We rent out material handlers of 18 to 30 t to scrap yards and ports, and service them from our own depots. We want a design for a five-tine hydraulic orange peel grapple that fits the whole fleet.

1. Quantity: 150 a year.
2. It lifts 4,000 kg and holds at least 0.4 m³ of mixed scrap, from sheet offcuts to beams. Loose dirt may fall through.
3. Each tip grips with 36 kN in mid-stroke. A tine that meets a beam must not stop the others, or take their force.
4. It opens to a circle of at least 1,900 mm inside the tips, measures at most 2,600 mm across when open, and closes within 4.5 s.
5. It turns endlessly at 12 rpm with 1.7 kNm.
6. The carrier gives two pairs of oil lines: 350 bar and 100 l/min for the tines, 140 bar and 12 to 20 l/min for turning. There is no electric supply.
7. If a hose from the carrier bursts, the load stays gripped. A tine that is forced open must yield, not break.
8. It fits our CW40 wedge coupler: 550 mm wide, two 60 mm trunnions 475 mm apart.
9. It hangs freely while the coupler tilts through 200°, and swings 60° to either side.
10. Mass with all that hangs on the coupler: at most 2,200 kg. Parked, it stands unaided and passes a door 2,600 mm high.
11. It works outdoors in wet, dirt and falling scrap, for 250,000 full cycles. Our depots change pins, hoses and the turning motor with hand tools.
12. The maker is a heavy fabrication shop with cutting, folding, welding, machining and painting. Foundries, forges, heat treaters, platers, gear cutters, moulders and hydraulics dealers supply it.

---

**1. The loads that size it**

- Grip: 36 kN at a tip, 964 mm from its pivot, is 34.7 kNm for each tine.
- Forced opening: I let the tines yield at 380 bar, so every cylinder joint must carry that pressure, not 350 bar.
- Hanging: 4,000 kg and about 1,620 kg of grapple below the head pin make 55 kN. I double it for shock in the pins.
- Dragging: with the grapple pulled over to 68°, 55 kN acts 258 mm from the slewing ring's balls: 14 kNm.

**2. One upright cylinder for each tine**

One central cylinder with links would need the push of all five, about 740 kN. A single tine on a beam would then take all of it, about 180 kN at its tip. Need 3 rules that out. Five cylinders in parallel let each tine stop alone.

The rod pin sits 239 mm from the tine pivot. In mid-stroke the cylinder's lever is 234 mm, so it must push 148 kN. A 70 mm bore gives 135 kN at 350 bar; 80 mm gives 176 kN, or 42.7 kN at the tip. The stroke of 256 mm swings the tine 69°.

The 55 mm rod has ample stiffness: taken as a bare rod over the full 853 mm between pins, it buckles at about 1,270 kN, against 191 kN at 380 bar.

**3. Tines that dig and still hold sheet**

Bare prongs drop offcuts. Full shells would be about 790 mm wide at the belly, add some 200 kg, and push a broad edge into the heap. I take half shells, 380 mm wide, in 15 mm wear plate of 450 HB.

A hollow cast steel spine runs from root to tip behind each shell, 100 mm wide with 12 mm sides and an 18 mm back. A cast 42CrMo4 tip is welded on and can be renewed. A turned hub in the root holds two flanged bronze bushes on a 60 mm pin. At 380 bar, with the load at the tip, the pivot carries up to 238 kN; half of that, 46 mm from bush to lug, bends the pin to 262 MPa. The 45 mm cylinder pins reach about 270 MPa. All are hardened 42CrMo4.

**4. A column that closes the force loop**

The cylinders push up on lugs and the tines pull down on foot bosses, so the column between them is stretched and bent. The worst case is three neighbours gripping while the other two have already shut. A 270 × 20 mm tube then sees about 180 MPa just above the bosses. A 10 mm wall would see about 330 MPa, close to yield.

Each cast boss carries the near ends of two neighbouring pivot pins, and one keeper locks both. Five stop bars and the bottom plate tie the bosses into a ring. An open tine lies on its stop bar while the piston is still 3 mm off the cap, so a blow that pushes the tip outward goes into bar and pivot, not into the cylinder and its two pins. Before that, a nose on the piston enters a pocket in the cap and slows the tine.

**5. Endless turning, with oil through the middle**

A compact rotator with its motor inside is lower, but must come out whole for repair, and carries the 14 kNm on one shaft. With bearings 100 mm apart that is 142 kN on each. A slewing ring with a 288 mm ball circle needs a couple of only 49 kN, and its motor stands outside. Two screws release the motor, and the pinion lifts out with it.

- Torque: 305 Nm × 78/13 = 1,830 Nm; 7% may be lost before it falls to 1.7 kNm.
- Flow: 160 cm³ × 72 rpm = 11.5 l/min, before leakage.
- Need: about 1,000 kg m² loaded reaches 12 rpm in 0.7 s.
- Bearings: the pinion puts 10 kN on a shaft rated for 14 kN.

Tine oil passes through a two-way swivel. Its housing floats by 2 mm, so play in the slewing ring does not load the seals.

**6. A hanger that follows the arm**

The cross link swings 68° to either side on the head pin. Two straps and the adapter hinge square to that. The adapter turns 238° between stops on its ribs, and the straps add 44° either way. Cast horns on the link stop it on the head's dome and stop the straps.

The adapter's side plates stand 552 mm apart, with 61 mm throats 475 mm apart, a hook in front and a wedge slot behind.

**7. Keeping grip, and keeping scrap out**

One check valve on the head would leave the swivel and five closing hoses behind it, and a burst in any of them would drop the load. So each barrel has its own pilot-operated check valve, screwed into the cap with no hose between. It traps the closing oil, and a relief in the same block opens at 380 bar. A steel tube along the barrel's back brings the pilot pressure from the opening line and takes the relief's oil. Opening sends 190 l/min back, 38 through each valve, which is rated for 60. A tine that opens alone can exceed that, so its opening port needs a throttle unless the valve's maker agrees.

Ten short hoses leave the column behind folded 8 mm guards. Each hangs in a loop that takes up the barrel's swing. A steel sleeve rides on each rod and shields the chrome. The four supply hoses end on the head, so none crosses the turning joint.

**Making, at 150 a year**

- Spines, bosses, tips, neck, head and cross link: sand cast. 750 spines and 750 bosses a year carry their patterns. They need draft and machining stock.
- Lugs, straps, ribs, base and sides: cut from S355 plate, the larger ones with open edges broken.
- Guards and sleeves: laser cut, then folded or rolled.
- Pins: turned or sawn, induction hardened and ground.
- Barrels: turned, butt welded to cap and collar, then honed.
- Column and tines: bored after welding, so that heat does not spoil the fits.
- Bought: slewing ring, motor, valves, bushes, seals, fittings, hoses and screws.

**Assembly and service**

1. Weld and bore the column, tines and adapter; press in their bushes.
2. Hang the swivel housing in the column, and set the neck on top.
3. Build the head with link, slewing ring, swivel shaft, motor and cover; lower it and screw it from below.
4. Fit the outlets, then hang and connect the cylinders.
5. Pin the tines; fit keepers and guards.
6. Add straps and adapter. Grease, cycle empty and proof load.

For service, two bolts free a guard and two screws free a keeper.

**Check against the brief**

- Lift 4,000 kg: to be proof loaded. The adapter's base and the front hooks of its side plates are the tightest places I find, each at about 300 MPa nominal under doubled load; 40 mm S355 yields at 345.
- Volume: about 0.5 m³, from slices inside the shut shells; to be tested.
- Grip in mid-stroke: met, 42.7 kN before friction for 36. It falls to 23.6 kN fully open, the price of upright cylinders.
- Tines independent: met, each has its own 176 kN cylinder.
- Opening: met, 2,124 mm inside the tips for 1,900. Width: met, 2,326 mm of 2,600.
- Closing: 6.4 l at 100 l/min takes 3.9 s, which meets 4.5 s with warm oil. At the start the oil must pass the narrow gap round the piston's nose, so closing with cold oil is to be tested.
- Turning: endless. A supply of 12 l/min leaves only 4% for leakage in the motor, so 12 rpm is to be tested there; 20 l/min has ample reserve. The 1.7 kNm leaves 7% for friction in gears, ring and swivel, so it is to be tested. If either fails, I must ask the buyer for more flow; a 200 cm³ motor takes 14.4 l/min.
- Oil supply: both pairs are used as given, with no electrics; the buyer must say whether the carriers take back 190 l/min; if not, the tines must open with less flow.
- Burst hose: met, before the swivel and behind it, by the check valve on each barrel; creep past the piston seals is to be tested.
- Forced tine: the relief opens at 380 bar, but the rod side takes only 53% of its oil. Whether the carrier's centred valve lets the rest out is open until the buyer answers; if not, the opening line needs a relief to the tank. The tine's own strength is to be tested.
- Coupler: met on sizes, 552 mm for 550 and 61 mm for 60; trial fit needed.
- Swing: met, 238° for 200°, and 68° to either side for 60°.
- Mass: within the limit of 2,200 kg by estimate. I budgeted 1,680 kg; the pieces add up to about 1,930 kg.
- Parked: met, on its five tips, 2,280 mm high for a 2,600 mm door.
- 250,000 cycles: to be tested. An even full grip and release swings the plain tube by 86 MPa, and uneven grips by more; the lug and boss welds decide. Class 71 welds stand about 142 MPa that often, less than the worst grip gives, so a fatigue sum must come before release.
- Outdoors: guards, sleeves and wipers are drawn; wet, dirt and falling scrap are to be tested.
- Depot repair: met for pins, hoses and motor. New tips need a welder, and the rod pins are greased with the grapple parked.

design.py (build123d, millimetres) builds the pieces and their assembly, and ends with product, the parts list, where each made piece names the folder of its shop programs. Its other words: bodies: what moves as one, the first standing still; joins: how the copies of a body hold; joints: a tree, each at 0 in the pose drawn; after: joints that move first; holds_by: the pair that keeps a setting, or hand, or load; stops: copies that meet at the end of a range; loops: pins that close a linkage; couples: gears, screws, belts and cables; cables: drawn only; order: each copy with the way it comes from, and how far; show: about six seconds of the product at work; stands: false if it is held, hung or bolted down; carries: the load of its use; yearly: how many are made in a year; spec: the ratings, loads, sizes and flows of such a product; drives: what moves each axis; tools: tool points with their payload. Part 1 of 3:

FILE: design.py
"""Five-tine hydraulic orange peel grapple with geared rotator, pendulum hanger and coupler adapter, parked open on its tips."""

from math import acos, atan2, cos, degrees, dist, hypot, pi, radians, sin, sqrt, tan

from build123d import *


# ---- Main axes; pairs are (radius, height)
TINES = 5
PITCH = 360 / TINES
FIRST_TINE = 18
PIVOT = (255, 522)
TOP_PIN = (238, 1330)
LEVER = (91, 221)  # rod pin, from the tine pivot
HEAD_YAW = 278  # where the motor points
HEAD_PIN_Z = 1822
HANGER_TIP = 68  # the hanger lies this far off upright
STRAP_SWING = 0
ADAPTER_SWING = 46
PLAY = 0.25  # pins in their bushes and lugs
PRESS = 0.07  # bushes in their H7 seats
DRAFT = 1.5
LEAD_IN = 1
EDGE_BREAK = 0.4  # ground on the open edges of plates too large to tumble, for hands, hoses and paint

# ---- Bushes: bore, outside, length under the flange, flange, its thickness
PIVOT_BUSH = (60, 75, 52.5, 83, 7.5)  # ISO 4379
HEAD_BUSH = (70, 75, 37.5, 85, 2.5)  # ISO 3547
ADAPTER_BUSH = (80, 95, 52.5, 105, 7.5)  # ISO 4379
EYE_BUSH = (45, 55, 20)
NIPPLE_RECESS = (18, 9)
LOCK_SEAT, LOCK_SCREW_L, LOCK_HEAD = (12.5, 8), 30, 14  # a set screw stands in a seat of its pin, at the foot of a counterbore

# ---- Tine, about its pivot: x outward, y up, z along the pin
SHELL_T = 15
SHELL_SLOPE = 40
SHELL_ROOT = 240  # straight lengths: at the heel, on the crown, at the tip
SHELL_CROWN = 20
SHELL_END = 170
SHELL_R = (250, 365)  # inside radii, before and after the crown
CROWN = (425, 113)
SHELL_HALF = (70, 190, 74)  # half widths at heel, belly and tip
SHELL_WAIST = 240  # along the plate from the heel
SHELL_BELLY = 630
SPINE_HALF = 50
SPINE_ROUND = 32
SPINE_WALL = 12
SPINE_BACK = 18
SPINE_FOOT = (12, 4)  # the blend into the shell: its width, and the height of its toe
BACK_CENTRE = (423, -210)
BACK_R = 485
BACK_FROM, BACK_TO = 105, -4
HUB_HALF, HUB_SEAT = 90, 86.5
HUB_R = 68
HUB_D, HUB_GAP, HUB_BEVEL = 110, 1, 8  # a turned sleeve, welded into the cast root, as the mill takes no whole tine
HUB_NIPPLE_Y, HUB_ACCESS = -53, 22
EAR_R, EAR_HALF = 48, 53
SLOT_HALF = 27
HORN_X, HORN_Y = -30, 150  # the horn meets the stop bar when the tine is open
LOCK_ANGLE, LOCK_Z = 35, 40
TIP_X = CROWN[0] + SHELL_CROWN + SHELL_R[1]
TIP_Y = CROWN[1] - SHELL_R[1] - SHELL_END
VENT_D, VENT_Y = 6, TIP_Y + 95  # lets the spine's hollow breathe and drain
# Tip sections: depth below the weld, from and to across the shell, half width, corner radius; the first two make its weld bevel
TIP_ROWS = [(0, 8, 74, 62, 24), (10, -2, 86, 74, 32), (22, -3, 88, 77, 34), (48, -2, 80, 69, 32), (76, 0, 60, 47, 25), (100, 3, 30, 22, 12)]

# ---- Pins
PIVOT_PIN_HALF = 137
PIN_FLAT, PIN_SHOULDER = 21, 128.5  # keeper flats: from the pin's axis, and from its middle
TOP_PIN_HEAD = (56, 14)
TOP_PIN_LENGTH = 134
TOP_PIN_RELIEF = (44, -2, 0)  # for the grinding wheel
TOP_PIN_HOLE, TOP_PIN_SPOT = 121, 20  # the cross screw: from under the head, and its spot face from the axis
LUG_COLLAR, LUG_COLLAR_SPOT = (65, 28), 31  # the cross screw holds the top pin to it

# ---- Column. Its pin holes, thrust pads and seat are cut in line after welding, on a boring mill
TUBE_D, TUBE_WALL = 270, 20  # it takes the push and pull of all five cylinders
TUBE_Z = (430, 1398)
BOTTOM_T, BOTTOM_R = 15, 165  # it ties the bosses together below
STOP_T, STOP_Z, STOP_SET = 40, 110, 8  # the stop bars tie them above; height over the pivots, and how far the ends stand back
OUTLET_HOLE = 30
TOP_PLATE_T, TOP_PLATE_FLAT = 30, 215
TOP_Z = TUBE_Z[1] + TOP_PLATE_T
NECK_SEAT, NECK_PILOT = 4, 274  # sunk into the top plate after welding
LUG_T, LUG_R = 25, 47
BOSS_FACE, BOSS_V = 95, 125  # both faces of a pivot lug, from the tine's middle
BOSS_Z = (TUBE_Z[0] - PIVOT[1], 158)
BOSS_FOOT, BOSS_SIDE, BOSS_GAP, BOSS_DRAFT = 168, 32, BOSS_FACE + 3, 1
BOSS_WALL, BOSS_ROOF, BOSS_ROUND = 20, 28, 8  # round the hollow in its saddle
BOSS_RIM = [(331, BOSS_Z[0]), (334, 0), (333, 45, 60), (262, 108, 60), (218, BOSS_Z[1])]
RECESS_X, RECESS_Z, RECESS_ARCH = 250, (-55, 68), 20
KEEPER_L, KEEPER_T, KEEPER_PLAY, KEEPER_BOLTS = 45, 30, 0.25, (12, -12)
KEEPER_Z = -PIN_FLAT - 1.5 - KEEPER_T / 2
REST_T = 50

# ---- Guards: 8 plate; a fold is (from, to, angle, inside radius, leaf outline)
GUARD_T = 8
GUARD_SLOPE = 16
GUARD_FACE = 462
GUARD_TAB = (38, 62)  # half width of its neck, and height of the whole tab
GUARD_SHOULDER = 49  # half width below the neck, and under the clamp bar
GUARD_KNEE = (112, 43, 40, 196)  # half width, angle, radius, length below it
GUARD_WING = ((124, 26), (68, 392), 32, 44)
FOLD_R = 20
GUARD_BOLTS = 64
CLAMP_BAR = (110, 30, 10)
HOOD_X, HOOD_Z, HOOD_SLOPE = 338, 1584, 6
HOOD_FACE = (62, 52, 242)  # half widths below and above, height
HOOD_WING = (63, 150, 34)  # angle, length below and above
HOOD_BOLTS = (58, 26)

# ---- Cylinder: 80 bore, 350 bar
BORE, BARREL_D, STROKE = 80, 110, 256
ROD_D = 55
EYE_R, EYE_T, EYE_BASE, EYE_HALF = 45, 50, 60, 40
CAP_L, CAP_SPIGOT, CAP_PORT = 52, 5, 17.5
WELD_LAND, WELD_BEVEL = 1, 8  # at both ends of the barrel: a V of 60 degrees, welded right through
BARREL_L = 298
RELIEF_D, RELIEF_L, RELIEF_RAMP, SPIGOT_PLAY = 81, 12, 2, 0.05  # it centres the cap, and the hone runs out into it
COLLAR_D, COLLAR_L, COLLAR_PORT, GLAND_SEAT = 114, 87, 58, 85  # the port, from the mouth
GLAND_THREAD, GLAND_THREAD_L, GLAND_FLANGE = 90, 25, (104, 10)
PISTON_L, PISTON_CLEAR, PISTON_SEAT, ROD_SOCKET = 55, 3, 15, 10  # the open tine lies on its stop bar before the piston reaches the cap
CUSHION_D, CUSHION_L, CUSHION_TAPER = 42, 30, 12  # the piston's nose enters a pocket of the cap, and slows the opening tine
CUSHION_PLAY = (0.2, 0.4)  # the trapped oil leaves through it: along the nose, and at its tip
O_RING_ROOM, BACK_UP_T = (2.4, 4.2), 1.4  # depth and width for a cord of 3, ISO 3601-2
FOOT_D, FOOT_T = 120, 20
ROD_BEVEL = 8  # the rod's weld lies in this groove of the foot, and rises 4 at most toward the wiper
SLEEVE_T, SLEEVE_L, SLEEVE_ARC = 5, 365, 305
PORT, PORT_PITCH, PORT_DEPTH, PORT_FACE, OIL_WAY = 18, 1.5, 13, 26, 10  # ISO 9974 M18 x 1.5
ELBOW = (32, 42)
PISTON_SEAL = (66, 22)
ROD_SEAL = (65, 8)
WIPER, WIPER_SHOULDER = (63, 5), (60.5, 2)  # ISO 6195 A

# ---- Rotator
MODULE, PINION_TEETH, RING_TEETH, SHIFT, BACKLASH = 5, 13, 78, 0.35, 0.3
MOTOR_X = MODULE * (PINION_TEETH + RING_TEETH) / 2
RING_Z, RING_H, RING_STEP = 1518, 44, 8
RING_BORE, RING_SPLIT = 200, 288
RING_BOLT_R, RING_BOLT_ANGLE, HEAD_BOLTS = 170, 28, (12, 234)
RING_BOLTS = [(RING_BOLT_R * cos(radians(a)), RING_BOLT_R * sin(radians(a))) for k in range(TINES) for a in (k * PITCH - RING_BOLT_ANGLE, k * PITCH + RING_BOLT_ANGLE)]  # clear of the lugs' welds
SEAT_Z = RING_Z + RING_STEP + RING_H
NECK_D, NECK_RIM_D, NECK_BORE = 376, 436, 268
NECK_CONE_Z, NECK_RIM_Z = (1470, 1496), 1502
BULGE_X, BULGE_R = 234, 74
COVER_T, COVER_BORE, COVER_BOLT_R = 5, 384, 214
COVER_BOLTS = [(COVER_BOLT_R * cos(radians(a)), COVER_BOLT_R * sin(radians(a))) for a in range(36, 360, 48)] + [(BULGE_X + 62, 0)]
HEAD_Z, HEAD_PARTING, HEAD_DECK = 1514, 1590, 1597
HEAD_R, HEAD_WALL = 225, 21
GEAR_NIPPLE = (190, -95)  # radius and azimuth on the deck
DOME_R, DOME_Z, DOME_ROUND = 150, 1700, 25  # the tipped hanger rests on its edge
HEAD_EYE_R, HEAD_EYE_HALF = 80, 40
MOTOR_Z, MOTOR_L, MOTOR_R = 1600, 183, 50
MOTOR_PILOT, MOTOR_BOLTS, MOTOR_SHAFT, MOTOR_KEY = 82.55, 106.4, (32, 66), (10, 19.3)  # SAE A flange, DIN 6885 key
VALVE_BLOCK = (105, 70, 30)
MOTOR_PORT = (52, 18)
PINION_Z, PINION_FACE, PINION_L, PINION_HUB = 1520, 42, 72, 52
SUPPLY_Z, SUPPLY_ANGLE, SUPPLY_FACE, SUPPLY_WAY = 1660, 44, 133, 19  # ISO 9974 M27 x 2
FITTING_X = 47
SHAFT_D, SHAFT_L, SHAFT_FLANGE, SHAFT_BOLTS = 80, 273, (150, 22), (6, 115)
SHAFT_WAY, SHAFT_WAY_Y, SHAFT_CROSS = 24, 17, 20
SHAFT_NECK = (77, 11, 16)  # keeps each cross hole off the seals: diameter, half length, and that over its ramps
SWIVEL_Z, SWIVEL_D, SWIVEL_FLANGE, SWIVEL_BOLTS = 1303, 140, (200, 19.6), (5, 170)
SWIVEL_FLOAT = 2  # the housing follows the shaft by this much, so that the slewing ring's play doesn't load the seals
GALLERIES, GALLERY_D, GALLERY_W = (1333, 1373), 100, 20  # close and open
SWIVEL_SEAL, SWIVEL_SEALS_Z = (91, 4.2), (1313, 1353, 1393)
SWIVEL_PORT_X, OUTLET_RISE = SWIVEL_D / 2 - 2, 112

# ---- Hanger, about the head pin: x along the link, y along that pin, z along the other two
LINK_L, STRAP_L = 165, 250
LINK_R, LINK_BOSS_R, LINK_HALF = 100, 60, 160
HEAD_EYE_SEAT = HEAD_EYE_HALF - 1
LINK_GAP, LINK_FORK, LINK_CHEEK, LINK_PAD = HEAD_EYE_SEAT + HEAD_BUSH[4] + 0.5, 47, 78, 84  # thrust pads, then the cast faces
LINK_END, LINK_LOCK_Y, LINK_STUD_X = LINK_HALF + 3, 62, 100
STRAP_T, STRAP_HALF, STRAP_HEEL, STRAP_NOSE, STRAP_STOP = 50, 78, 16, 54, 44  # a square heel meets the link's horn at that angle
STRAP_Z = LINK_HALF + PIVOT_BUSH[4] + 0.5
STRAP_TOP = STRAP_Z + STRAP_T
LINK_HORN_X, LINK_HORN_R, LINK_HORN_HALF, LINK_HORN_Z = 86.5, 180, 66, (LINK_R, STRAP_TOP)  # its hollow face lies on the dome
END_PLATE, END_SCREWS = (90, 12), 34
RING_COLLAR = (130, 25)
FLAG_T, FLAG_BOLT, FLAG_L = 12, 108, 155
ADAPTER_PIN_END = 290

# ---- Adapter, about its pin: x toward the coupler, y along it
ADAPTER_TUBE = (150, 30)
BASE_X, BASE_T, BASE_Y, BASE_HALF = 20, 40, (223, 607), 325
# For a CW40 wedge coupler, 550 wide, with 60 trunnions 475 apart
SIDE_T, SIDE_Z, PAD_T = 40, 276, 25
THROAT_R, FRONT_THROAT, REAR_SADDLE = 30.5, (125, 255), (195, 725)
WEDGE_X, WEDGE_Y, WEDGE_SLOPE = (112, 142), (830, 882), 6
RIB_T, RIB_Z = 25, 107
RIB_STOPS = (-179, 59.3)  # swings at which the ribs meet the link's boss, with their horns and with their backs
RIB_HORN = (52, 18)  # where it lies on the boss, and its radius
WEB_X, WEB_T = 32, 15

UPRIGHT = (Align.CENTER, Align.CENTER, Align.MIN)
HANGING = (Align.CENTER, Align.CENTER, Align.MAX)


def polar(r, angle, centre=(0, 0)):
    return centre[0] + r * cos(radians(angle)), centre[1] + r * sin(radians(angle))


def circle_of(count, diameter, first=0):
    return [polar(diameter / 2, first + k * 360 / count) for k in range(count)]


def outline(points, plane=Plane.XY):
    """A polygon; a third number rounds that corner."""
    with BuildSketch(plane, mode=Mode.PRIVATE) as sketch:
        corners = [p[:2] for p in points]
        turning = sum(a[0] * b[1] - a[1] * b[0] for a, b in zip(corners, corners[1:] + corners[:1]))
        Polygon(*(corners if turning > 0 else corners[::-1]), align=None)
        for x, y, radius in (p for p in points if len(p) > 2):
            fillet(sketch.vertices().sort_by_distance((x, y, 0))[0], radius)
    return sketch.sketch


def on_fold(point, folds):
    """Whether it is the middle of one of the folds, each of which begins with its two ends."""
    return any(dist((2 * point.X - a[0], 2 * point.Y - a[1]), b) < 1 for a, b, *_ in folds)


def dressed_plate(sketch, thickness, folds=()):
    """Cut plate whose outline is broken on both faces, except along its folds."""
    with BuildPart(mode=Mode.PRIVATE) as plate:
        extrude(sketch, thickness)
        chamfer([edge for face in plate.faces().filter_by(Plane.XY) for edge in face.outer_wire().edges() if not on_fold(edge.center(), folds)], EDGE_BREAK)
    return plate.part


def turned(points):
    """Half a section of (radius, z), to be revolved."""
    return outline(points, Plane.XZ)


def groove(root, z0, z1, to):
    """Between the diameters root and to."""
    return turned([(root / 2, z0), (to / 2, z0), (to / 2, z1), (root / 2, z1)])


def ring_section(bore, outside, z0, z1, edge=LEAD_IN):
    a, b = bore / 2, outside / 2
    return [(a + edge, z0), (b - edge, z0), (b, z0 + edge), (b, z1 - edge), (b - edge, z1), (a + edge, z1), (a, z1 - edge), (a, z0 + edge)]


def pin_section(d, z0, z1, edge=2):
    return [(0, z0), (d / 2 - edge, z0), (d / 2, z0 + edge), (d / 2, z1 - edge), (d / 2 - edge, z1), (0, z1)]


def drilling(at, along, *steps, mouth=0, point=False):
    """What a stepped hole takes away: steps are (diameter, depth); mouth chamfers its edge; point: each ends in a cone of 118 degrees."""
    first = steps[0][0] / 2
    points = [(0, 0), (first + mouth, 0)] + [(first, mouth)] * bool(mouth)
    for (d, depth), (next_d, _) in zip(steps, [*steps[1:], (0, 0)]):
        points += [(d / 2, depth), (next_d / 2, depth + 0.3 * (d - next_d) * point)]
    with BuildPart(mode=Mode.PRIVATE) as hole:
        revolve(turned(points), Axis.Z)
    return Plane(at, z_dir=along) * hole.part


def tapped(d, pitch, depth):
    """Steps of a blind tapped hole."""
    return (d, depth), (d - pitch, depth + 3 * pitch)


def grease_way(depth):
    """Steps of a recessed M6 nipple's hole."""
    return NIPPLE_RECESS, (6, NIPPLE_RECESS[1] + 7), (5, depth)


def lock_hole(length):
    """Steps of a lock screw's hole, which starts this far from its pin's bore."""
    return (LOCK_HEAD, length - LOCK_SCREW_L + LOCK_SEAT[1] - 2), (12, length + 8)


def oil_port(depth):
    return *tapped(PORT, PORT_PITCH, PORT_DEPTH), (OIL_WAY, depth)


def fold_plane(start, end):
    """x along the fold, y away from the face that it leaves."""
    return Plane((*start, 0), x_dir=(end[0] - start[0], end[1] - start[1], 0), z_dir=(0, 0, 1))


def leaf_place(start, end, angle, radius):
    """Where the leaf of a fold lies."""
    centre = GUARD_T + radius if angle > 0 else -radius
    return fold_plane(start, end).location * Pos(0, 0, centre) * Rot(angle, 0, 0) * Pos(0, 0, -centre)


def folded(start, end, angle, radius, leaf):
    """The bend and the leaf beyond it."""
    centre = GUARD_T + radius if angle > 0 else -radius
    edge = outline([(0, 0), (dist(start, end), 0), (dist(start, end), GUARD_T), (0, GUARD_T)], Plane.XZ)
    with BuildPart(mode=Mode.PRIVATE) as bend:
        revolve(edge, Axis((0, 0, centre), (1 if angle > 0 else -1, 0, 0)), abs(angle))
    flat = dressed_plate(outline(leaf), GUARD_T, [((0, 0), (dist(start, end), 0))])
    return [fold_plane(start, end).location * bend.part, leaf_place(start, end, angle, radius) * flat]


def both_wings(start, end, angle, leaf):
    """A fold on the left edge, and its mirror image."""
    length = dist(start, end)
    return [(start, end, angle, FOLD_R, leaf), ((-end[0], end[1]), (-start[0], start[1]), angle, FOLD_R, [(length - p[0], *p[1:]) for p in leaf])]


def gear_outline(teeth, shift):
    """Involute teeth of 20 degrees, the first on +x."""
    pitch_r = MODULE * teeth / 2
    base, root, tip = pitch_r * cos(radians(20)), pitch_r + MODULE * (shift - 1.25), pitch_r + MODULE * (shift + 1)
    involute = lambda r: tan(acos(base / r)) - acos(base / r)
    thick = MODULE * (pi / 2 + 2 * shift * tan(radians(20))) - BACKLASH
    half = lambda r: degrees(thick / (2 * pitch_r) + involute(pitch_r) - involute(max(r, base)))
    radii = [max(root, base) + (tip - max(root, base)) * (k / 6) ** 1.5 for k in range(7)]
    with BuildSketch(mode=Mode.PRIVATE) as gear:
        with BuildLine():
            for k in range(teeth):
                a, step = k * 360 / teeth, 360 / teeth
                for side in (-1, 1):
                    Spline([polar(r, a + side * half(r)) for r in radii])
                    if root < base:
                        Line(polar(root, a + side * half(root)), polar(base, a + side * half(root)))
                ThreePointArc(polar(tip, a - half(tip)), polar(tip, a), polar(tip, a + half(tip)))
                ThreePointArc(polar(root, a + half(root)), polar(root, a + step / 2), polar(root, a + step - half(root)))
        make_face()
        if root < base:
            fillet(gear.vertices().filter_by(lambda v: hypot(v.X, v.Y) < root + 0.01), 0.38 * MODULE)
    return gear.sketch


# ================================================================ Tine
SHELL_CENTRES = [(CROWN[0], CROWN[1] - SHELL_R[0]), (CROWN[0] + SHELL_CROWN, CROWN[1] - SHELL_R[1])]
SHELL_RUNS = [SHELL_ROOT, radians(SHELL_SLOPE) * (SHELL_R[0] + SHELL_T / 2), SHELL_CROWN, pi / 2 * (SHELL_R[1] + SHELL_T / 2), SHELL_END]
SHELL_LENGTH = sum(SHELL_RUNS)


def heel(lift):
    """The shell's first edge, this far above its underside."""
    return polar(-SHELL_ROOT, SHELL_SLOPE, polar(SHELL_R[0] + lift, 90 + SHELL_SLOPE, SHELL_CENTRES[0]))


def shell_curve(lift):
    """The shell's course, this far above its underside."""
    first, second = SHELL_CENTRES
    with BuildLine(mode=Mode.PRIVATE) as course:
        Line(heel(lift), polar(SHELL_R[0] + lift, 90 + SHELL_SLOPE, first))
        CenterArc(first, SHELL_R[0] + lift, 90 + SHELL_SLOPE, -SHELL_SLOPE)
        Line(polar(SHELL_R[0] + lift, 90, first), polar(SHELL_R[1] + lift, 90, second))
        CenterArc(second, SHELL_R[1] + lift, 90, -90)
        Line(polar(SHELL_R[1] + lift, 0, second), (TIP_X + lift, TIP_Y))
    return Wire(course.edges())


def shell_edge():
    """One edge of the flat shell: three arcs from heel to tip."""
    waist = SHELL_HALF[0] + (SHELL_HALF[1] - SHELL_HALF[0]) * SHELL_WAIST / SHELL_BELLY
    with BuildLine(mode=Mode.PRIVATE) as edge:
        TangentArc((0, SHELL_HALF[0]), (SHELL_WAIST, waist), tangent=(1, 0))
        TangentArc((SHELL_BELLY, SHELL_HALF[1]), (SHELL_WAIST, waist), tangent=(-1, 0))
        TangentArc((SHELL_BELLY, SHELL_HALF[1]), (SHELL_LENGTH, SHELL_HALF[2]), tangent=(1, 0))
    return edge.line


def make_shell():
    """Wear plate, cut flat and rolled to two radii."""
    course, edge, steps = shell_curve(SHELL_T / 2), shell_edge(), 40
    with BuildPart() as shell:
        for k in range(steps + 1):
            along = Axis((min(max(SHELL_LENGTH * k / steps, 0.01), SHELL_LENGTH - 0.01), 0, 0), (0, 1, 0))
            half = max(p.Y for arc in edge.edges() for p in arc.find_intersection_points(along))
            with BuildSketch(Plane(course @ (k / steps), x_dir=(0, 0, 1), z_dir=course % (k / steps))):
                Rectangle(2 * half, SHELL_T)
        loft()
        add(drilling((TIP_X - 1, VENT_Y, 0), (1, 0, 0), (VENT_D, SHELL_T + 2)), mode=Mode.SUBTRACT)
    return shell.part


def under_shell(lift=SHELL_T):
    """All that lies on the load's side of the shell."""
    before = polar(-60, SHELL_SLOPE, heel(lift))
    with BuildSketch(mode=Mode.PRIVATE) as room:
        with BuildLine():
            add(shell_curve(lift))
            Polyline(heel(lift), before, (before[0], TIP_Y - 50), (TIP_X + 200, TIP_Y - 50), (TIP_X + 200, TIP_Y), (TIP_X + lift, TIP_Y))
        make_face()
    return room.sketch


def spine_profile():
    """The spine from the side, reaching right through the shell."""
    start, end = polar(BACK_R, BACK_FROM, BACK_CENTRE), polar(BACK_R, BACK_TO, BACK_CENTRE)
    point = polar((end[1] - TIP_Y + 10) / cos(radians(BACK_TO)), BACK_TO - 90, end)
    with BuildSketch(mode=Mode.PRIVATE) as profile:
        with BuildLine():
            TangentArc(start, (LEVER[0], LEVER[1] + EAR_R - 12), tangent=polar(1, BACK_FROM + 90))
            CenterArc(BACK_CENTRE, BACK_R, BACK_FROM, BACK_TO - BACK_FROM)
            Line(end, point)
            Polyline(point, (TIP_X - 40, point[1]), (CROWN[0], 0), polar(-20, SHELL_SLOPE + 90, heel(0)), (LEVER[0], 0), (LEVER[0], LEVER[1] + EAR_R - 12))
        make_face()
    return profile.sketch


def spine_room():
    """The cored hollow of the spine, open toward the shell."""
    r, half = BACK_R - SPINE_BACK, SPINE_HALF - SPINE_WALL
    start, end = polar(r, BACK_FROM, BACK_CENTRE), polar(r, -14, BACK_CENTRE)
    with BuildPart(mode=Mode.PRIVATE) as room:
        with BuildSketch() as side:
            with BuildLine():
                CenterArc(BACK_CENTRE, r, BACK_FROM, -14 - BACK_FROM)
                Polyline(start, polar(-125, BACK_FROM - 90, start), (74, 95), (92, -110), (TIP_X - 40, end[1] - 40), end)
            make_face()
            fillet(side.vertices().filter_by(lambda v: v.X < 200 or v.X > 700), 30)
        extrude(amount=half, taper=DRAFT)
        fillet(max(room.faces(), key=lambda f: abs(f.center().Z)).edges(), SPINE_ROUND - SPINE_WALL)
        mirror(about=Plane.XY)
    return room.part


def eye_pocket():
    """Room for the rod eye through the tine's whole swing."""
    with BuildPart(mode=Mode.PRIVATE) as pocket:
        with BuildSketch():
            with Locations(LEVER):
                Circle(EYE_R + 10)
                add(outline([(0, 0), polar(EYE_R + 10, 10), polar(110, 55), polar(130, 135), (-90, HORN_Y + 4 - LEVER[1]), (-35, HORN_Y + 4 - LEVER[1]), polar(EYE_R + 5, 260)]))
        extrude(amount=SLOT_HALF, both=True, taper=DRAFT)
    return pocket.part


def hub_section(z, flare):
    """The root's outline at height z; flare spreads it into the spine."""
    lean = (HUB_HALF - z) * tan(radians(DRAFT))
    r, foot = HUB_R + lean, heel(SHELL_T - lean)
    return outline([(-r, -r, r - 8), (foot[0] - 4, foot[1] - 4 - lean, 6), (96 + lean + flare, -62 + 0.8 * flare, 12), (92 + lean + flare, 72 + flare / 2, 50),
                    (48 + lean + flare, HORN_Y + lean - 2, 14), (HORN_X - lean, HORN_Y + lean - 2, 5), (HORN_X - lean, STOP_Z - 10 + lean / 2, 15), (-r, 36, 60)], Plane.XY.offset(z))


def spine_foot():
    """Half of the blend between the spine's side and the shell; x rises from the shell."""
    (width, toe), course = SPINE_FOOT, shell_curve(SHELL_T)
    top, edge = (toe + width, SPINE_HALF - 0.5), (toe, SPINE_HALF + width)
    with BuildPart(mode=Mode.PRIVATE) as foot:
        with BuildSketch(Plane(course @ 1, x_dir=(1, 0, 0), z_dir=(0, -1, 0))):
            with BuildLine():
                Polyline(edge, (-5, edge[1]), (-5, 0), (top[0], 0), top)
                SagittaArc(top, edge, width / 6)
            make_face()
        sweep(path=course)
    return foot.part


def hub_room():
    """The cored hole for the hub; three fitting strips, dressed to size, centre it for welding."""
    with BuildPart(mode=Mode.PRIVATE) as room:
        with BuildSketch():
            Circle(HUB_D / 2 + HUB_GAP)
            with PolarLocations(HUB_D / 2 + 2, 3, start_angle=90):
                Rectangle(4, 12, mode=Mode.SUBTRACT)
        extrude(amount=HUB_HALF, both=True)
    return room.part


def spine_casting():
    """The spine before it is cored and bored."""
    with BuildPart(mode=Mode.PRIVATE) as casting:
        extrude(spine_profile(), SPINE_HALF, taper=DRAFT)
        back = casting.faces().sort_by(Axis.Z)[-1].edges().filter_by(lambda e: e.center().Y > 200 or e.center().X > TIP_X + 70)
        fillet(back, SPINE_ROUND)
        add(spine_foot())
        # Root: a wide hub that slopes into the spine
        loft([hub_section(0, 42), hub_section(SPINE_HALF - 4, 42), hub_section(HUB_HALF, 0)], ruled=True)
        # Ear of the rod pin
        extrude(outline([(LEVER[0] - EAR_R, 110), (LEVER[0] + 30, 110), (LEVER[0] + 30, LEVER[1]), (LEVER[0] - EAR_R + 1, LEVER[1])]), SPINE_HALF - 1, taper=DRAFT)
        with Locations(LEVER):
            Cone(EAR_R + 1, EAR_R - 1, EAR_HALF, align=UPRIGHT)
        mirror(about=Plane.XY)
    return casting.part


LOCK_AT = (*polar(EAR_R + 12, LOCK_ANGLE, LEVER), LOCK_Z)
LOCK_WAY = (*polar(-1, LOCK_ANGLE), 0)
ACCESS_AT = (0, -HUB_R - 20, 0)
HUB = [(PIVOT_BUSH[1] / 2, LEAD_IN - HUB_SEAT), (PIVOT_BUSH[1] / 2 + LEAD_IN, -HUB_SEAT), (HUB_D / 2 - HUB_BEVEL, -HUB_SEAT), (HUB_D / 2, HUB_BEVEL - HUB_SEAT)]


def make_spine():
    """The tine's back, one casting from root to tip."""
    with BuildPart() as spine:
        add(spine_casting())
        extrude(under_shell(), HUB_HALF + 5, both=True, mode=Mode.SUBTRACT)
        add([spine_room(), eye_pocket(), hub_room()], mode=Mode.SUBTRACT)
        add(drilling((*LEVER, EAR_HALF), (0, 0, -1), (EYE_BUSH[0], 2 * EAR_HALF), mouth=LEAD_IN), mode=Mode.SUBTRACT)
        add(drilling(LOCK_AT, LOCK_WAY, (LOCK_HEAD, 16), (12, 45), point=True), mode=Mode.SUBTRACT)
        add(drilling(ACCESS_AT, (0, 1, 0), (HUB_ACCESS, 45)), mode=Mode.SUBTRACT)
    return spine.part


# Its bush seats are sized in the welded tine by a portable line-boring bar
def make_tine_hub():
    """Holds both pivot bushes; bevelled at each end for its weld."""
    with BuildPart() as hub:
        revolve(turned(HUB + [(r, -z) for r, z in HUB[::-1]]), Axis.Z)
        add([drilling((0, HUB_NIPPLE_Y, 0), (0, 1, 0), (6, 7), (5, 20)), drilling((0, HUB_NIPPLE_Y, 0), (0, -1, 0), NIPPLE_RECESS)], mode=Mode.SUBTRACT)
    return hub.part


def make_tip():
    """A blunt, renewable point; z = 0 is the face that is welded on."""
    with BuildPart() as tip:
        rows = [outline([(x0, -half, 5), (x1, -0.72 * half, corner), (x1, 0.72 * half, corner), (x0, half, 5)], Plane.XY.offset(-depth)) for depth, x0, x1, half, corner in TIP_ROWS]
        loft(rows[:3], ruled=True)
        loft(rows[2:])
    return tip.part


PIVOT_PIN_D = PIVOT_BUSH[0] - PLAY
CYLINDER_PIN_D = EYE_BUSH[0] - PLAY
PIVOT_PIN = pin_section(PIVOT_PIN_D, -PIVOT_PIN_HALF, PIVOT_PIN_HALF)
ROD_PIN_END = EAR_HALF + 2
ROD_PIN = pin_section(CYLINDER_PIN_D, -ROD_PIN_END, ROD_PIN_END)
HEADED_PIN = pin_section(CYLINDER_PIN_D, -TOP_PIN_LENGTH, 0)[:3] + [(CYLINDER_PIN_D / 2, 0), (TOP_PIN_HEAD[0] / 2, 0)] + pin_section(TOP_PIN_HEAD[0], 0, TOP_PIN_HEAD[1])[3:]


def make_pivot_pin():
    """A flat at each end lies over a keeper."""
    with BuildPart() as pin:
        revolve(turned(PIVOT_PIN), Axis.Z)
        with Locations(*[(0, -PIN_FLAT - 10, side * (PIN_SHOULDER + 10)) for side in (1, -1)]):
            Box(PIVOT_PIN_D, 20, 20, mode=Mode.SUBTRACT)
    return pin.part


def make_rod_pin():
    """Takes grease from its end to the gap between the eye's bushes."""
    with BuildPart() as pin:
        revolve(turned(ROD_PIN), Axis.Z)
        add(drilling((CYLINDER_PIN_D / 2, 0, LOCK_Z), (-1, 0, 0), LOCK_SEAT), mode=Mode.SUBTRACT)
        add(drilling((0, 0, ROD_PIN_END), (0, 0, -1), *grease_way(ROD_PIN_END + 3)), mode=Mode.SUBTRACT)
        add(drilling((CYLINDER_PIN_D / 2, 0, 0), (-1, 0, 0), (4, CYLINDER_PIN_D / 2)), mode=Mode.SUBTRACT)
    return pin.part


def make_top_pin():
    with BuildPart() as pin:
        revolve(turned(HEADED_PIN), Axis.Z)
        revolve(groove(*TOP_PIN_RELIEF, TOP_PIN_HEAD[0]), Axis.Z, mode=Mode.SUBTRACT)
        add([drilling((TOP_PIN_SPOT, 0, -TOP_PIN_HOLE), (-1, 0, 0), *tapped(10, 1.5, 24)), drilling((TOP_PIN_SPOT, 0, -TOP_PIN_HOLE), (1, 0, 0), (17, 5))], mode=Mode.SUBTRACT)
    return pin.part


# ================================================================ Column
TUBE_R = TUBE_D / 2
HALF_PITCH = PITCH / 2
OUTLET_AZIMUTHS = [HALF_PITCH + k * PITCH for k in range(TINES)]  # one pair behind each guard


def beside_tine(r, w):
    """A point of a foot boss, r along the next tine and w off its middle."""
    return polar(w, HALF_PITCH - 90, polar(r, HALF_PITCH))


def recess_half(x, w=BOSS_V):
    """Half the width of the V between two pivot lugs."""
    return (x * sin(radians(HALF_PITCH)) - w) / cos(radians(HALF_PITCH))


def boss_recess(reach=400):
    def plan(z):
        w = BOSS_V + abs(z) * tan(radians(DRAFT))
        far = reach - abs(z) * tan(radians(DRAFT))
        return outline([(RECESS_X, -recess_half(RECESS_X, w)), (far, -recess_half(far, w)), (far, recess_half(far, w)), (RECESS_X, recess_half(RECESS_X, w))], Plane.XY.offset(z))

    with BuildPart(mode=Mode.PRIVATE) as recess:
        loft([plan(RECESS_Z[0]), plan(0), plan(RECESS_Z[1])], ruled=True)
        fillet(recess.faces().sort_by(Axis.Z)[-1].edges().filter_by(lambda e: abs(e.center().Y) > 1), RECESS_ARCH)
    return recess.part


def pivot_plane(side, w):
    """On the axis of the pivot at that side of a boss, w off the tine's middle; z points into the boss."""
    x, y = beside_tine(PIVOT[0], w)
    way = polar(1, HALF_PITCH - 90)
    return Plane((x, side * y, 0), z_dir=(way[0], side * way[1], 0))


def boss_casting():
    """The boss before its recess and its saddle are cored."""
    with BuildPart(mode=Mode.PRIVATE) as casting:
        with BuildSketch() as plan:
            half = [beside_tine(100, BOSS_SIDE), (*beside_tine(BOSS_FOOT, BOSS_SIDE), 6), (*beside_tine(BOSS_FOOT, BOSS_GAP), 10), beside_tine(350, BOSS_GAP)]
            add(outline(half + [(p[0], -p[1], *p[2:]) for p in half[::-1]]))
        extrude(plan.sketch, BOSS_Z[1], taper=BOSS_DRAFT)
        extrude(plan.sketch, BOSS_Z[0], taper=BOSS_DRAFT)
        # Rims of both lugs, and the face between them
        rim = [(0, BOSS_Z[0])] + BOSS_RIM + [(0, BOSS_Z[1])]
        for side in (1, -1):
            extrude(outline(rim, Plane.XZ.rotated((0, 0, side * HALF_PITCH))), 500, both=True, mode=Mode.INTERSECT)
        extrude(outline([(beside_tine(p[0], BOSS_V - 7)[0], *p[1:]) for p in rim], Plane.XZ), 300, both=True, mode=Mode.INTERSECT)
        # Thrust pads
        with Locations(*[pivot_plane(side, BOSS_FACE) for side in (1, -1)]):
            Cone(50, 54, 10, align=UPRIGHT)
    return casting.part


def boss_hollow():
    """Cored with the saddle, so that the boss stands on the tube with its rim."""
    r, w = BOSS_FOOT - BOSS_WALL, BOSS_SIDE + BOSS_WALL
    half = [beside_tine(100, w), (*beside_tine(r, w), 2 * BOSS_ROUND)]
    with BuildPart(mode=Mode.PRIVATE) as hollow:
        plan = outline(half + [(r / cos(radians(HALF_PITCH)), 0, 2 * BOSS_ROUND)] + [(p[0], -p[1], *p[2:]) for p in half[::-1]])
        extrude(plan, BOSS_Z[1] - BOSS_ROOF, taper=BOSS_DRAFT)
        extrude(plan, BOSS_Z[0] + BOSS_WALL, taper=BOSS_DRAFT)
        fillet([edge for face in hollow.faces().filter_by(Plane.XY) for edge in face.edges() if edge.center().X > TUBE_R - 10], BOSS_ROUND)
    return hollow.part


def make_foot_boss():
    """Carries the near ends of two neighbouring pivot pins; x is outward, z = 0 the pivots' height."""
    with BuildPart() as boss:
        add(boss_casting())
        add([boss_recess(), boss_hollow()], mode=Mode.SUBTRACT)
        Cylinder(TUBE_R, 3 * BOSS_Z[1], mode=Mode.SUBTRACT)
        for side in (1, -1):
            face = pivot_plane(side, BOSS_FACE)
            add(drilling(face.origin, face.z_dir, (PIVOT_BUSH[0], BOSS_V - BOSS_FACE + 2), mouth=LEAD_IN), mode=Mode.SUBTRACT)
        add([drilling((RECESS_X, y, KEEPER_Z), (-1, 0, 0), *tapped(12, 1.75, 29)) for y in KEEPER_BOLTS], mode=Mode.SUBTRACT)
    return boss.part


def keeper_outline():
    near, far = (recess_half(x, PIN_SHOULDER + KEEPER_PLAY) for x in (RECESS_X, RECESS_X + KEEPER_L))
    return outline([(0, -near), (KEEPER_L, -far, 5), (KEEPER_L, far, 5), (0, near)])


def make_keeper():
    """Screwed down on the back of the recess; it stands under the flats and between the shoulders of two pivot pins."""
    with BuildPart() as keeper:
        extrude(keeper_outline(), KEEPER_T)
        add([drilling((KEEPER_L, y, KEEPER_T / 2), (-1, 0, 0), (13.5, KEEPER_L)) for y in KEEPER_BOLTS], mode=Mode.SUBTRACT)
    return keeper.part


def stop_outline():
    """Between two bosses, x from the column's axis; its face follows the draft of the tine's horn."""
    shrink = STOP_Z * tan(radians(BOSS_DRAFT))
    back, end, face = BOSS_FOOT - shrink, BOSS_GAP + shrink, PIVOT[0] + HORN_X
    half = [(back, end - 12), (back + 12, end), (face - STOP_SET, end), (face, HUB_HALF)]
    return outline(half + [(face - HUB_HALF * tan(radians(DRAFT)), 0)] + [(x, -y) for x, y in half[::-1]])


def make_stop_bar():
    """The open tine lies against it, and with its four fellows it joins the bosses into a ring."""
    with BuildPart() as bar:
        extrude(stop_outline(), STOP_T)
    return bar.part


OUTLET_HOLES = [((*polar(TUBE_R, a), z - TUBE_Z[0]), (*polar(-1, a), 0)) for a in OUTLET_AZIMUTHS for z in GALLERIES]
BOSS_VENTS = [((*polar(TUBE_R, a), BOSS_WALL + VENT_D / 2), (*polar(-1, a), 0)) for a in OUTLET_AZIMUTHS]  # each boss's hollow breathes and drains into the tube


def make_column_tube():
    with BuildPart() as tube:
        with BuildSketch():
            Circle(TUBE_R)
            Circle(TUBE_R - TUBE_WALL, mode=Mode.SUBTRACT)
        extrude(amount=TUBE_Z[1] - TUBE_Z[0])
        add([drilling(at, way, (OUTLET_HOLE, 2 * TUBE_WALL)) for at, way in OUTLET_HOLES], mode=Mode.SUBTRACT)
        add([drilling(at, way, (VENT_D, 2 * TUBE_WALL)) for at, way in BOSS_VENTS], mode=Mode.SUBTRACT)
    return tube.part


def bottom_outline():
    with BuildSketch(mode=Mode.PRIVATE) as plate:
        Circle(BOTTOM_R)
        Circle(12, mode=Mode.SUBTRACT)  # drain
    return plate.sketch


def make_bottom_plate():
    with BuildPart() as plate:
        add(dressed_plate(bottom_outline(), BOTTOM_T))
    return plate.part


def top_outline():
    """A flat for each guard and for each pair of lugs."""
    return outline([(*polar(TOP_PLATE_FLAT / cos(radians(PITCH / 4)), PITCH / 4 + k * HALF_PITCH), 20) for k in range(2 * TINES)])


GUARD_HOLES = [((*polar(side * GUARD_BOLTS / 2, a + 90, polar(TOP_PLATE_FLAT, a)), TOP_PLATE_T / 2), (*polar(-1, a), 0))
               for a in (HALF_PITCH + k * PITCH for k in range(TINES)) for side in (1, -1)]


PILOT_R = NECK_PILOT / 2 - 0.05
TOP_PLATE_SEAT = [(PILOT_R - LEAD_IN, TOP_PLATE_T), (PILOT_R, TOP_PLATE_T - LEAD_IN), (PILOT_R, TOP_PLATE_T - NECK_SEAT), (NECK_D / 2 + 2, TOP_PLATE_T - NECK_SEAT), (NECK_D / 2 + 2, TOP_PLATE_T)]


def make_top_plate():
    """A ring-shaped seat takes the neck, and the pilot inside it centres it."""
    with BuildPart() as plate:
        add(dressed_plate(top_outline(), TOP_PLATE_T))
        revolve(turned(TOP_PLATE_SEAT), Axis.Z, mode=Mode.SUBTRACT)
        Hole(SWIVEL_D / 2 + SWIVEL_FLOAT)
        with Locations(*RING_BOLTS):
            Hole(17.5 / 2)
        with Locations(*circle_of(*SWIVEL_BOLTS)):
            Hole(12 / 2)
        add([drilling(at, way, *tapped(12, 1.75, 20)) for at, way in GUARD_HOLES], mode=Mode.SUBTRACT)
    return plate.part


# The lug's back is scarfed to lie on the tube: where it touches, from the pin, and its angle
LUG_BACK = sqrt(TUBE_R**2 - (SLOT_HALF + LUG_T / 2) ** 2) - TOP_PIN[0]
LUG_SCARF = degrees(atan2(SLOT_HALF + LUG_T / 2, LUG_BACK + TOP_PIN[0]))


def lug_outline():
    """About the pin: against the tube, under the top plate and over its edge."""
    back, edge = LUG_BACK - 5, TOP_PLATE_FLAT - TOP_PIN[0]
    under, top = TUBE_Z[1] - TOP_PIN[1], TOP_Z - TOP_PIN[1] - 2
    with BuildSketch(mode=Mode.PRIVATE) as lug:
        with BuildLine():
            Polyline(polar(LUG_R, 35), (edge + 14, top), (edge, top), (edge, under), (back + 22, under), (back, under - 22), (back, -LUG_R - 25), (back + 33, -LUG_R - 25), (-50, -LUG_R), (0, -LUG_R))
            CenterArc((0, 0), LUG_R, -90, 125)
        make_face()
    return lug.sketch


def lug_plate():
    """z = 0 faces the cylinder's eye."""
    with BuildPart(mode=Mode.PRIVATE) as plate:
        extrude(lug_outline(), LUG_T)
        split(bisect_by=Plane((LUG_BACK, 0, LUG_T / 2), z_dir=(cos(radians(LUG_SCARF)), 0, sin(radians(LUG_SCARF)))))
    return plate.part


def make_cylinder_lug():
    with BuildPart() as lug:
        add(lug_plate())
        add(drilling((0, 0, LUG_T), (0, 0, -1), (EYE_BUSH[0], LUG_T), mouth=LEAD_IN), mode=Mode.SUBTRACT)
    return lug.part


def make_far_lug():
    with BuildPart() as lug:
        mirror(lug_plate(), Plane.XY)
        add(drilling((0, 0, 0), (0, 0, -1), (EYE_BUSH[0], LUG_T), mouth=LEAD_IN), mode=Mode.SUBTRACT)
    return lug.part


LUG_COLLAR_RING = ring_section(EYE_BUSH[0], LUG_COLLAR[0], 0, LUG_COLLAR[1])
CROSS_SCREW_Z = TOP_PIN_HOLE - 2 * (SLOT_HALF + LUG_T)


def make_lug_collar():
    """Welded on the far lug; the cross screw through it keeps the top pin in, and from turning."""
    with BuildPart() as collar:
        revolve(turned(LUG_COLLAR_RING), Axis.Z)
        add([drilling((LUG_COLLAR_SPOT, 0, CROSS_SCREW_Z), (-1, 0, 0), (11, 15)), drilling((LUG_COLLAR_SPOT, 0, CROSS_SCREW_Z), (1, 0, 0), (17, 5))], mode=Mode.SUBTRACT)
    return collar.part


def guard_sheet():
    """The face's outline and its folds: x across, y up the slope, z outward."""
    (x0, y0), (x1, y1), flare, wing = GUARD_WING
    (tab, rise), (knee, angle, radius, drop) = GUARD_TAB, GUARD_KNEE
    half = [(knee, 0), (knee, y0 - 2), (x0, y0), (x1, y1), (GUARD_SHOULDER, y1 - 3.5), (GUARD_SHOULDER, GUARD_FACE - 20), (tab, GUARD_FACE - 10), (tab, GUARD_FACE)]
    length = dist((x0, y0), (x1, y1))
    folds = both_wings((-x0, y0), (-x1, y1), flare, [(0, 0), (length, 0), (length, wing, 6), (0, wing, 6)])
    folds.append(((knee, 0), (-knee, 0), -angle, radius, [(0, 0), (2 * knee, 0), (2 * knee, drop, 10), (0, drop, 10)]))
    head = [(tab, 0), (tab, rise - TOP_PLATE_T - 2), (GUARD_SHOULDER, rise - TOP_PLATE_T, 6), (GUARD_SHOULDER, rise, 6)]
    folds.append(((-tab, GUARD_FACE), (tab, GUARD_FACE), GUARD_SLOPE, FOLD_R, [(tab + side * x, *rest) for side in (1, -1) for x, *rest in head[::side]]))
    return half + [(-x, y) for x, y in half[::-1]], folds


GUARD_TAB_HOLES = [(GUARD_TAB[0] + side * GUARD_BOLTS / 2, GUARD_TAB[1] - TOP_PLATE_T / 2) for side in (1, -1)]
GUARD_FOLDS = guard_sheet()[1]
# From the column's axis, x outward: the tab lies on the top plate's flat
GUARD_PLACE = Plane((TOP_PLATE_FLAT, -GUARD_TAB[0], TOP_Z - GUARD_TAB[1]), x_dir=(0, 1, 0), z_dir=(1, 0, 0)).location * leaf_place(*GUARD_FOLDS[3][:4]).inverse()


def make_column_guard():
    face, folds = guard_sheet()
    with BuildPart() as guard:
        add(dressed_plate(outline(face), GUARD_T, folds))
        for fold in folds:
            add(folded(*fold))
        with Locations(*[leaf_place(*folds[3][:4]) * Pos(x, y) for x, y in GUARD_TAB_HOLES]):
            Cylinder(13.5 / 2, GUARD_T, align=UPRIGHT, mode=Mode.SUBTRACT)
    return guard.part


def clamp_outline():
    with BuildSketch(mode=Mode.PRIVATE) as bar:
        RectangleRounded(*CLAMP_BAR[:2], 8)
        with GridLocations(GUARD_BOLTS, 0, 2, 1):
            Circle(13.5 / 2, mode=Mode.SUBTRACT)
    return bar.sketch


def make_clamp_bar():
    with BuildPart() as bar:
        extrude(clamp_outline(), CLAMP_BAR[2])
    return bar.part


def rest_outline():
    """Stands on a foot boss; the guard's lower edge sits in its notch. x from the column's axis."""
    leaf = GUARD_PLACE * leaf_place(*GUARD_FOLDS[2][:4])

    def on_guard(up, out):
        spot = (leaf * Pos(GUARD_KNEE[0], GUARD_KNEE[3] - up, out)).position
        return round(spot.X, 1), round(spot.Z - PIVOT[1] - BOSS_Z[1], 1)

    inner, outer, floor = -2, GUARD_T + 2, -3
    return outline([(165, 0), (238, 0), on_guard(-16, outer + 12), on_guard(8, outer + 12), on_guard(8, outer), on_guard(floor, outer), on_guard(floor, inner),
                    on_guard(45, inner), on_guard(45, inner - 20), (165, 20)])


def make_guard_rest():
    with BuildPart() as rest:
        extrude(rest_outline(), REST_T)
    return rest.part


# ================================================================ Cylinder; z points to the barrel's eye
ROD_PIN_AT = (PIVOT[0] + LEVER[0], PIVOT[1] + LEVER[1])
CYLINDER_L = dist(TOP_PIN, ROD_PIN_AT)
CYLINDER_LEAN = degrees(atan2(ROD_PIN_AT[0] - TOP_PIN[0], TOP_PIN[1] - ROD_PIN_AT[1]))
# Distances from the upper pin, with the rod in
BARREL_AT = EYE_BASE + CAP_L
PISTON_AT = BARREL_AT + CAP_SPIGOT + PISTON_CLEAR
GLAND_AT = BARREL_AT + BARREL_L + COLLAR_L
GLAND_L = GLAND_AT - PISTON_AT - PISTON_L - STROKE
ROD_AT = PISTON_AT + PISTON_L - PISTON_SEAT
FOOT_AT = CYLINDER_L - EYE_BASE - FOOT_T
ROD_L = FOOT_AT + ROD_SOCKET - ROD_AT
ROD_FIT, ROD_LEAD_IN = ROD_D - 0.1, 1.5  # as ground and plated; the chamfer spares the seals' lips
CAP_PORT_X, COLLAR_PORT_X = BARREL_D / 2 - 2, COLLAR_D / 2 - 2
WELD_ROOT, CAP_ROOT = BORE / 2 + WELD_LAND, RELIEF_D / 2 + WELD_LAND


def eye_outline():
    with BuildSketch(mode=Mode.PRIVATE) as eye:
        with BuildLine():
            arc = CenterArc((0, 0), EYE_R, -5, 190)
            Polyline(arc @ 1, (-EYE_HALF, -EYE_BASE), (EYE_HALF, -EYE_BASE), arc @ 0)
        make_face()
    return eye.sketch


def make_rod_eye():
    with BuildPart() as eye:
        extrude(eye_outline(), EYE_T / 2, both=True)
        add(drilling((0, 0, EYE_T / 2), (0, 0, -1), (EYE_BUSH[1], EYE_T), mouth=LEAD_IN), mode=Mode.SUBTRACT)
    return eye.part


def make_cylinder_eye():
    """The barrel's eye has a nipple of its own."""
    with BuildPart() as eye:
        add(make_rod_eye())
        add(drilling((EYE_R, 0, 0), (-1, 0, 0), NIPPLE_RECESS, (6, EYE_R - 20)), mode=Mode.SUBTRACT)
    return eye.part


SPIGOT_R, SPIGOT_Z = (RELIEF_D - SPIGOT_PLAY) / 2, -CAP_L - CAP_SPIGOT
CAP = [(0, 0), (BARREL_D / 2 - 2, 0), (BARREL_D / 2, -2), (BARREL_D / 2, WELD_BEVEL - CAP_L), (CAP_ROOT, -CAP_L), (SPIGOT_R, -CAP_L),
       (SPIGOT_R, SPIGOT_Z + LEAD_IN), (SPIGOT_R - LEAD_IN, SPIGOT_Z), (0, SPIGOT_Z)]
CAP_POCKET = (CUSHION_D, CUSHION_L + 1)
CAP_WAY = (14, CAP_SPIGOT + CAP_L - CAP_PORT + 6)

def make_barrel_cap():
    with BuildPart() as cap:
        revolve(turned(CAP), Axis.Z)
        add(drilling((-CAP_PORT_X, 0, -CAP_PORT), (-1, 0, 0), (PORT_FACE, 5)), mode=Mode.SUBTRACT)
        add(drilling((-CAP_PORT_X, 0, -CAP_PORT), (1, 0, 0), *oil_port(CAP_PORT_X + 5)), mode=Mode.SUBTRACT)
        add(drilling((0, 0, SPIGOT_Z), (0, 0, 1), CAP_POCKET, CAP_WAY, mouth=LEAD_IN), mode=Mode.SUBTRACT)
    return cap.part


BARREL_OUTSIDE = [(CAP_ROOT, 0), (BARREL_D / 2, -WELD_BEVEL), (BARREL_D / 2, WELD_BEVEL - BARREL_L), (WELD_ROOT, -BARREL_L)]
BARREL_BORE = [(BORE / 2, -BARREL_L), (BORE / 2, -RELIEF_L - RELIEF_RAMP), (RELIEF_D / 2, -RELIEF_L), (RELIEF_D / 2, 0)]


def make_barrel():
    with BuildPart() as barrel:
        revolve(turned(BARREL_OUTSIDE + BARREL_BORE), Axis.Z)
    return barrel.part


# The gland's thread is cut in a collar, as a whole barrel is too long for the lathe
# From the mouth: thread, relief, the gland's seat with the port in it, and the bore; ramps of 20 degrees lead the seals in
COLLAR_BORE = [(GLAND_THREAD / 2 + 1, 0), (GLAND_THREAD / 2, 1), (GLAND_THREAD / 2, GLAND_THREAD_L - 5), (GLAND_THREAD / 2 + 0.5, GLAND_THREAD_L - 5), (GLAND_THREAD / 2 + 0.5, GLAND_THREAD_L),
               (GLAND_SEAT / 2 + 1.3, GLAND_THREAD_L), (GLAND_SEAT / 2, GLAND_THREAD_L + 3.5), (GLAND_SEAT / 2, COLLAR_PORT + 12), (BORE / 2, COLLAR_PORT + 19), (BORE / 2, COLLAR_L)]
COLLAR_OUTSIDE = [(WELD_ROOT, COLLAR_L), (COLLAR_D / 2, COLLAR_L - WELD_BEVEL - 1), (COLLAR_D / 2, 1), (COLLAR_D / 2 - 1, 0)]


def make_barrel_collar():
    """Butt welded to the barrel on a mandrel, and then honed with it; the piston's seal passes its port untouched. z = 0 is its mouth."""
    with BuildPart() as collar:
        revolve(turned(COLLAR_BORE + COLLAR_OUTSIDE), Axis.Z)
        add(drilling((-COLLAR_PORT_X, 0, COLLAR_PORT), (-1, 0, 0), (PORT_FACE, 5)), mode=Mode.SUBTRACT)
        add(drilling((-COLLAR_PORT_X, 0, COLLAR_PORT), (1, 0, 0), (PORT, 20)), mode=Mode.SUBTRACT)
    return collar.part


# Grooves: (root diameter, from z, to z). The gland's O-ring has a back-up ring on its outer side, the piston's one on each side
GLAND_O_RING = (GLAND_SEAT - 2 * O_RING_ROOM[0], 35, 35 + O_RING_ROOM[1] + BACK_UP_T)
GLAND_RELIEF = (GLAND_THREAD - 3, 0, 5)
GLAND_SEAL = (ROD_SEAL[0], 12, 12 + ROD_SEAL[1])
GLAND_WIPER = (WIPER[0], WIPER_SHOULDER[1] - GLAND_FLANGE[1], WIPER_SHOULDER[1] - GLAND_FLANGE[1] + WIPER[1])
GLAND_OUTSIDE = [(GLAND_FLANGE[0] / 2 - 1, -GLAND_FLANGE[1]), (GLAND_FLANGE[0] / 2, 1 - GLAND_FLANGE[1]), (GLAND_FLANGE[0] / 2, 0), (GLAND_THREAD / 2, 0), (GLAND_THREAD / 2, 19.5),
                 (GLAND_THREAD / 2 - 1.5, 21), (GLAND_SEAT / 2 - 0.05, 21), (GLAND_SEAT / 2 - 0.05, 44), (GLAND_SEAT / 2 - 1, 46), (37, 46), (37, GLAND_L - 1), (36, GLAND_L)]
GLAND_BORE = [(ROD_D / 2 + 1, GLAND_L), (ROD_D / 2, GLAND_L - 1), (ROD_D / 2, GLAND_WIPER[1]), (WIPER_SHOULDER[0] / 2, GLAND_WIPER[1]), (WIPER_SHOULDER[0] / 2, -GLAND_FLANGE[1])]
SPANNER_HOLES = circle_of(2, 80)


def make_gland():
    """Guides the rod and stops the piston; z = 0 seats on the collar."""
    with BuildPart() as gland:
        revolve(turned(GLAND_OUTSIDE + GLAND_BORE), Axis.Z)
        for cut in (groove(*GLAND_O_RING, GLAND_SEAT), groove(*GLAND_RELIEF, GLAND_THREAD), groove(*GLAND_SEAL, ROD_D), groove(*GLAND_WIPER, ROD_D)):
            revolve(cut, Axis.Z, mode=Mode.SUBTRACT)
        add([drilling((x, y, -GLAND_FLANGE[1]), (0, 0, 1), (6, 7)) for x, y in SPANNER_HOLES], mode=Mode.SUBTRACT)
    return gland.part


PISTON_D = BORE - 0.3
PISTON_GROOVE = (PISTON_SEAL[0], -11 - PISTON_SEAL[1], -11)
PISTON_SCREW_Z = CUSHION_L - 22
NOSE_R, NOSE_TIP_R = ((CUSHION_D - play) / 2 for play in CUSHION_PLAY)
PISTON_NOSE = [(NOSE_TIP_R - LEAD_IN, CUSHION_L), (NOSE_TIP_R, CUSHION_L - LEAD_IN), (NOSE_R, CUSHION_L - CUSHION_TAPER), (NOSE_R, 0)]
PISTON_OUTSIDE = [(PISTON_D / 2 - 2, 0), (PISTON_D / 2, -2), (PISTON_D / 2, 2 - PISTON_L), (PISTON_D / 2 - 2, -PISTON_L)]
PISTON_SOCKET = [(ROD_D / 2 + 1, -PISTON_L), (ROD_D / 2, 1 - PISTON_L), (ROD_D / 2, PISTON_SEAT - PISTON_L), (10.5, PISTON_SEAT - PISTON_L)]
PISTON_O_RING = (ROD_FIT + 2 * O_RING_ROOM[0], 4 - PISTON_L, 4 - PISTON_L + O_RING_ROOM[1] + 2 * BACK_UP_T)
PISTON_RECESS = [(10.5, PISTON_SCREW_Z), (17, PISTON_SCREW_Z), (17, CUSHION_L - 1), (18, CUSHION_L)]


def make_piston():
    with BuildPart() as piston:
        revolve(turned(PISTON_NOSE + PISTON_OUTSIDE + PISTON_SOCKET + PISTON_RECESS), Axis.Z)
        for cut in (groove(*PISTON_GROOVE, BORE), groove(*PISTON_O_RING, ROD_D)):
            revolve(cut, Axis.Z, mode=Mode.SUBTRACT)
    return piston.part


def make_piston_rod():
    with BuildPart() as rod:
        Cylinder(ROD_FIT / 2, ROD_L, align=HANGING)
        chamfer(rod.edges().sort_by(Axis.Z)[-1], ROD_LEAD_IN)
        add(drilling((0, 0, 0), (0, 0, -1), *tapped(20, 2.5, 48)), mode=Mode.SUBTRACT)
    return rod.part


FOOT = [(0, -ROD_SOCKET), (ROD_D / 2 + 0.1, -ROD_SOCKET), (ROD_D / 2 + 0.1, -ROD_BEVEL), (ROD_D / 2 + 0.1 + ROD_BEVEL, 0), (FOOT_D / 2 - 1, 0), (FOOT_D / 2, -1), (FOOT_D / 2, 1 - FOOT_T), (FOOT_D / 2 - 1, -FOOT_T), (0, -FOOT_T)]
SLEEVE_SCREWS = (-110, 0, 110)
SLEEVE_OUTSIDE = pin_section(FOOT_D + 2 * SLEEVE_T, 0, SLEEVE_L, EDGE_BREAK)[1:-1]


def make_rod_foot():
    with BuildPart() as foot:
        revolve(turned(FOOT), Axis.Z)
        add([drilling((*polar(FOOT_D / 2, a), -FOOT_T / 2), (*polar(-1, a), 0), *tapped(8, 1.25, 14)) for a in SLEEVE_SCREWS], mode=Mode.SUBTRACT)
    return foot.part


def make_rod_sleeve():
    """Rides on the rod and shields it; open at the back for the hoses."""
    with BuildPart() as sleeve:
        wall = outline([(FOOT_D / 2, 0), *SLEEVE_OUTSIDE, (FOOT_D / 2, SLEEVE_L)], Plane.XZ.rotated((0, 0, -SLEEVE_ARC / 2)))
        revolve(wall, Axis.Z, SLEEVE_ARC)
        add([drilling((*polar(FOOT_D / 2 + SLEEVE_T, a), FOOT_T / 2), (*polar(-1, a), 0), (9, 8)) for a in SLEEVE_SCREWS], mode=Mode.SUBTRACT)
    return sleeve.part


# ================================================================ Rotator
NECK_H = RING_Z - TOP_Z
NECK_OUTSIDE = [(NECK_D / 2, -NECK_SEAT), (NECK_D / 2 + 1, NECK_CONE_Z[0] - TOP_Z), (NECK_RIM_D / 2 - 0.5, NECK_CONE_Z[1] - TOP_Z), (NECK_RIM_D / 2, NECK_RIM_Z - TOP_Z),
                (NECK_D / 2, NECK_RIM_Z - TOP_Z, 2.5), (NECK_D / 2 - 0.5, NECK_H)]
NECK_SPIGOT = [(RING_SPLIT / 2 + 0.9, NECK_H), (RING_SPLIT / 2 + 0.9, NECK_H + 3), (RING_SPLIT / 2 - 0.1, NECK_H + 4), (NECK_BORE / 2, NECK_H + 4)]
NECK_SOCKET = [(NECK_BORE / 2, 2), (NECK_PILOT / 2, 2), (NECK_PILOT / 2, LEAD_IN - NECK_SEAT), (NECK_PILOT / 2 + LEAD_IN, -NECK_SEAT)]


def make_neck():
    """Its socket takes the top plate's pilot, and its spigot centres the toothed ring."""
    with BuildPart() as neck:
        revolve(turned(NECK_OUTSIDE + NECK_SPIGOT + NECK_SOCKET), Axis.Z)
        add([drilling((x, y, NECK_H), (0, 0, -1), (17.5, NECK_H + NECK_SEAT)) for x, y in RING_BOLTS], mode=Mode.SUBTRACT)
    return neck.part
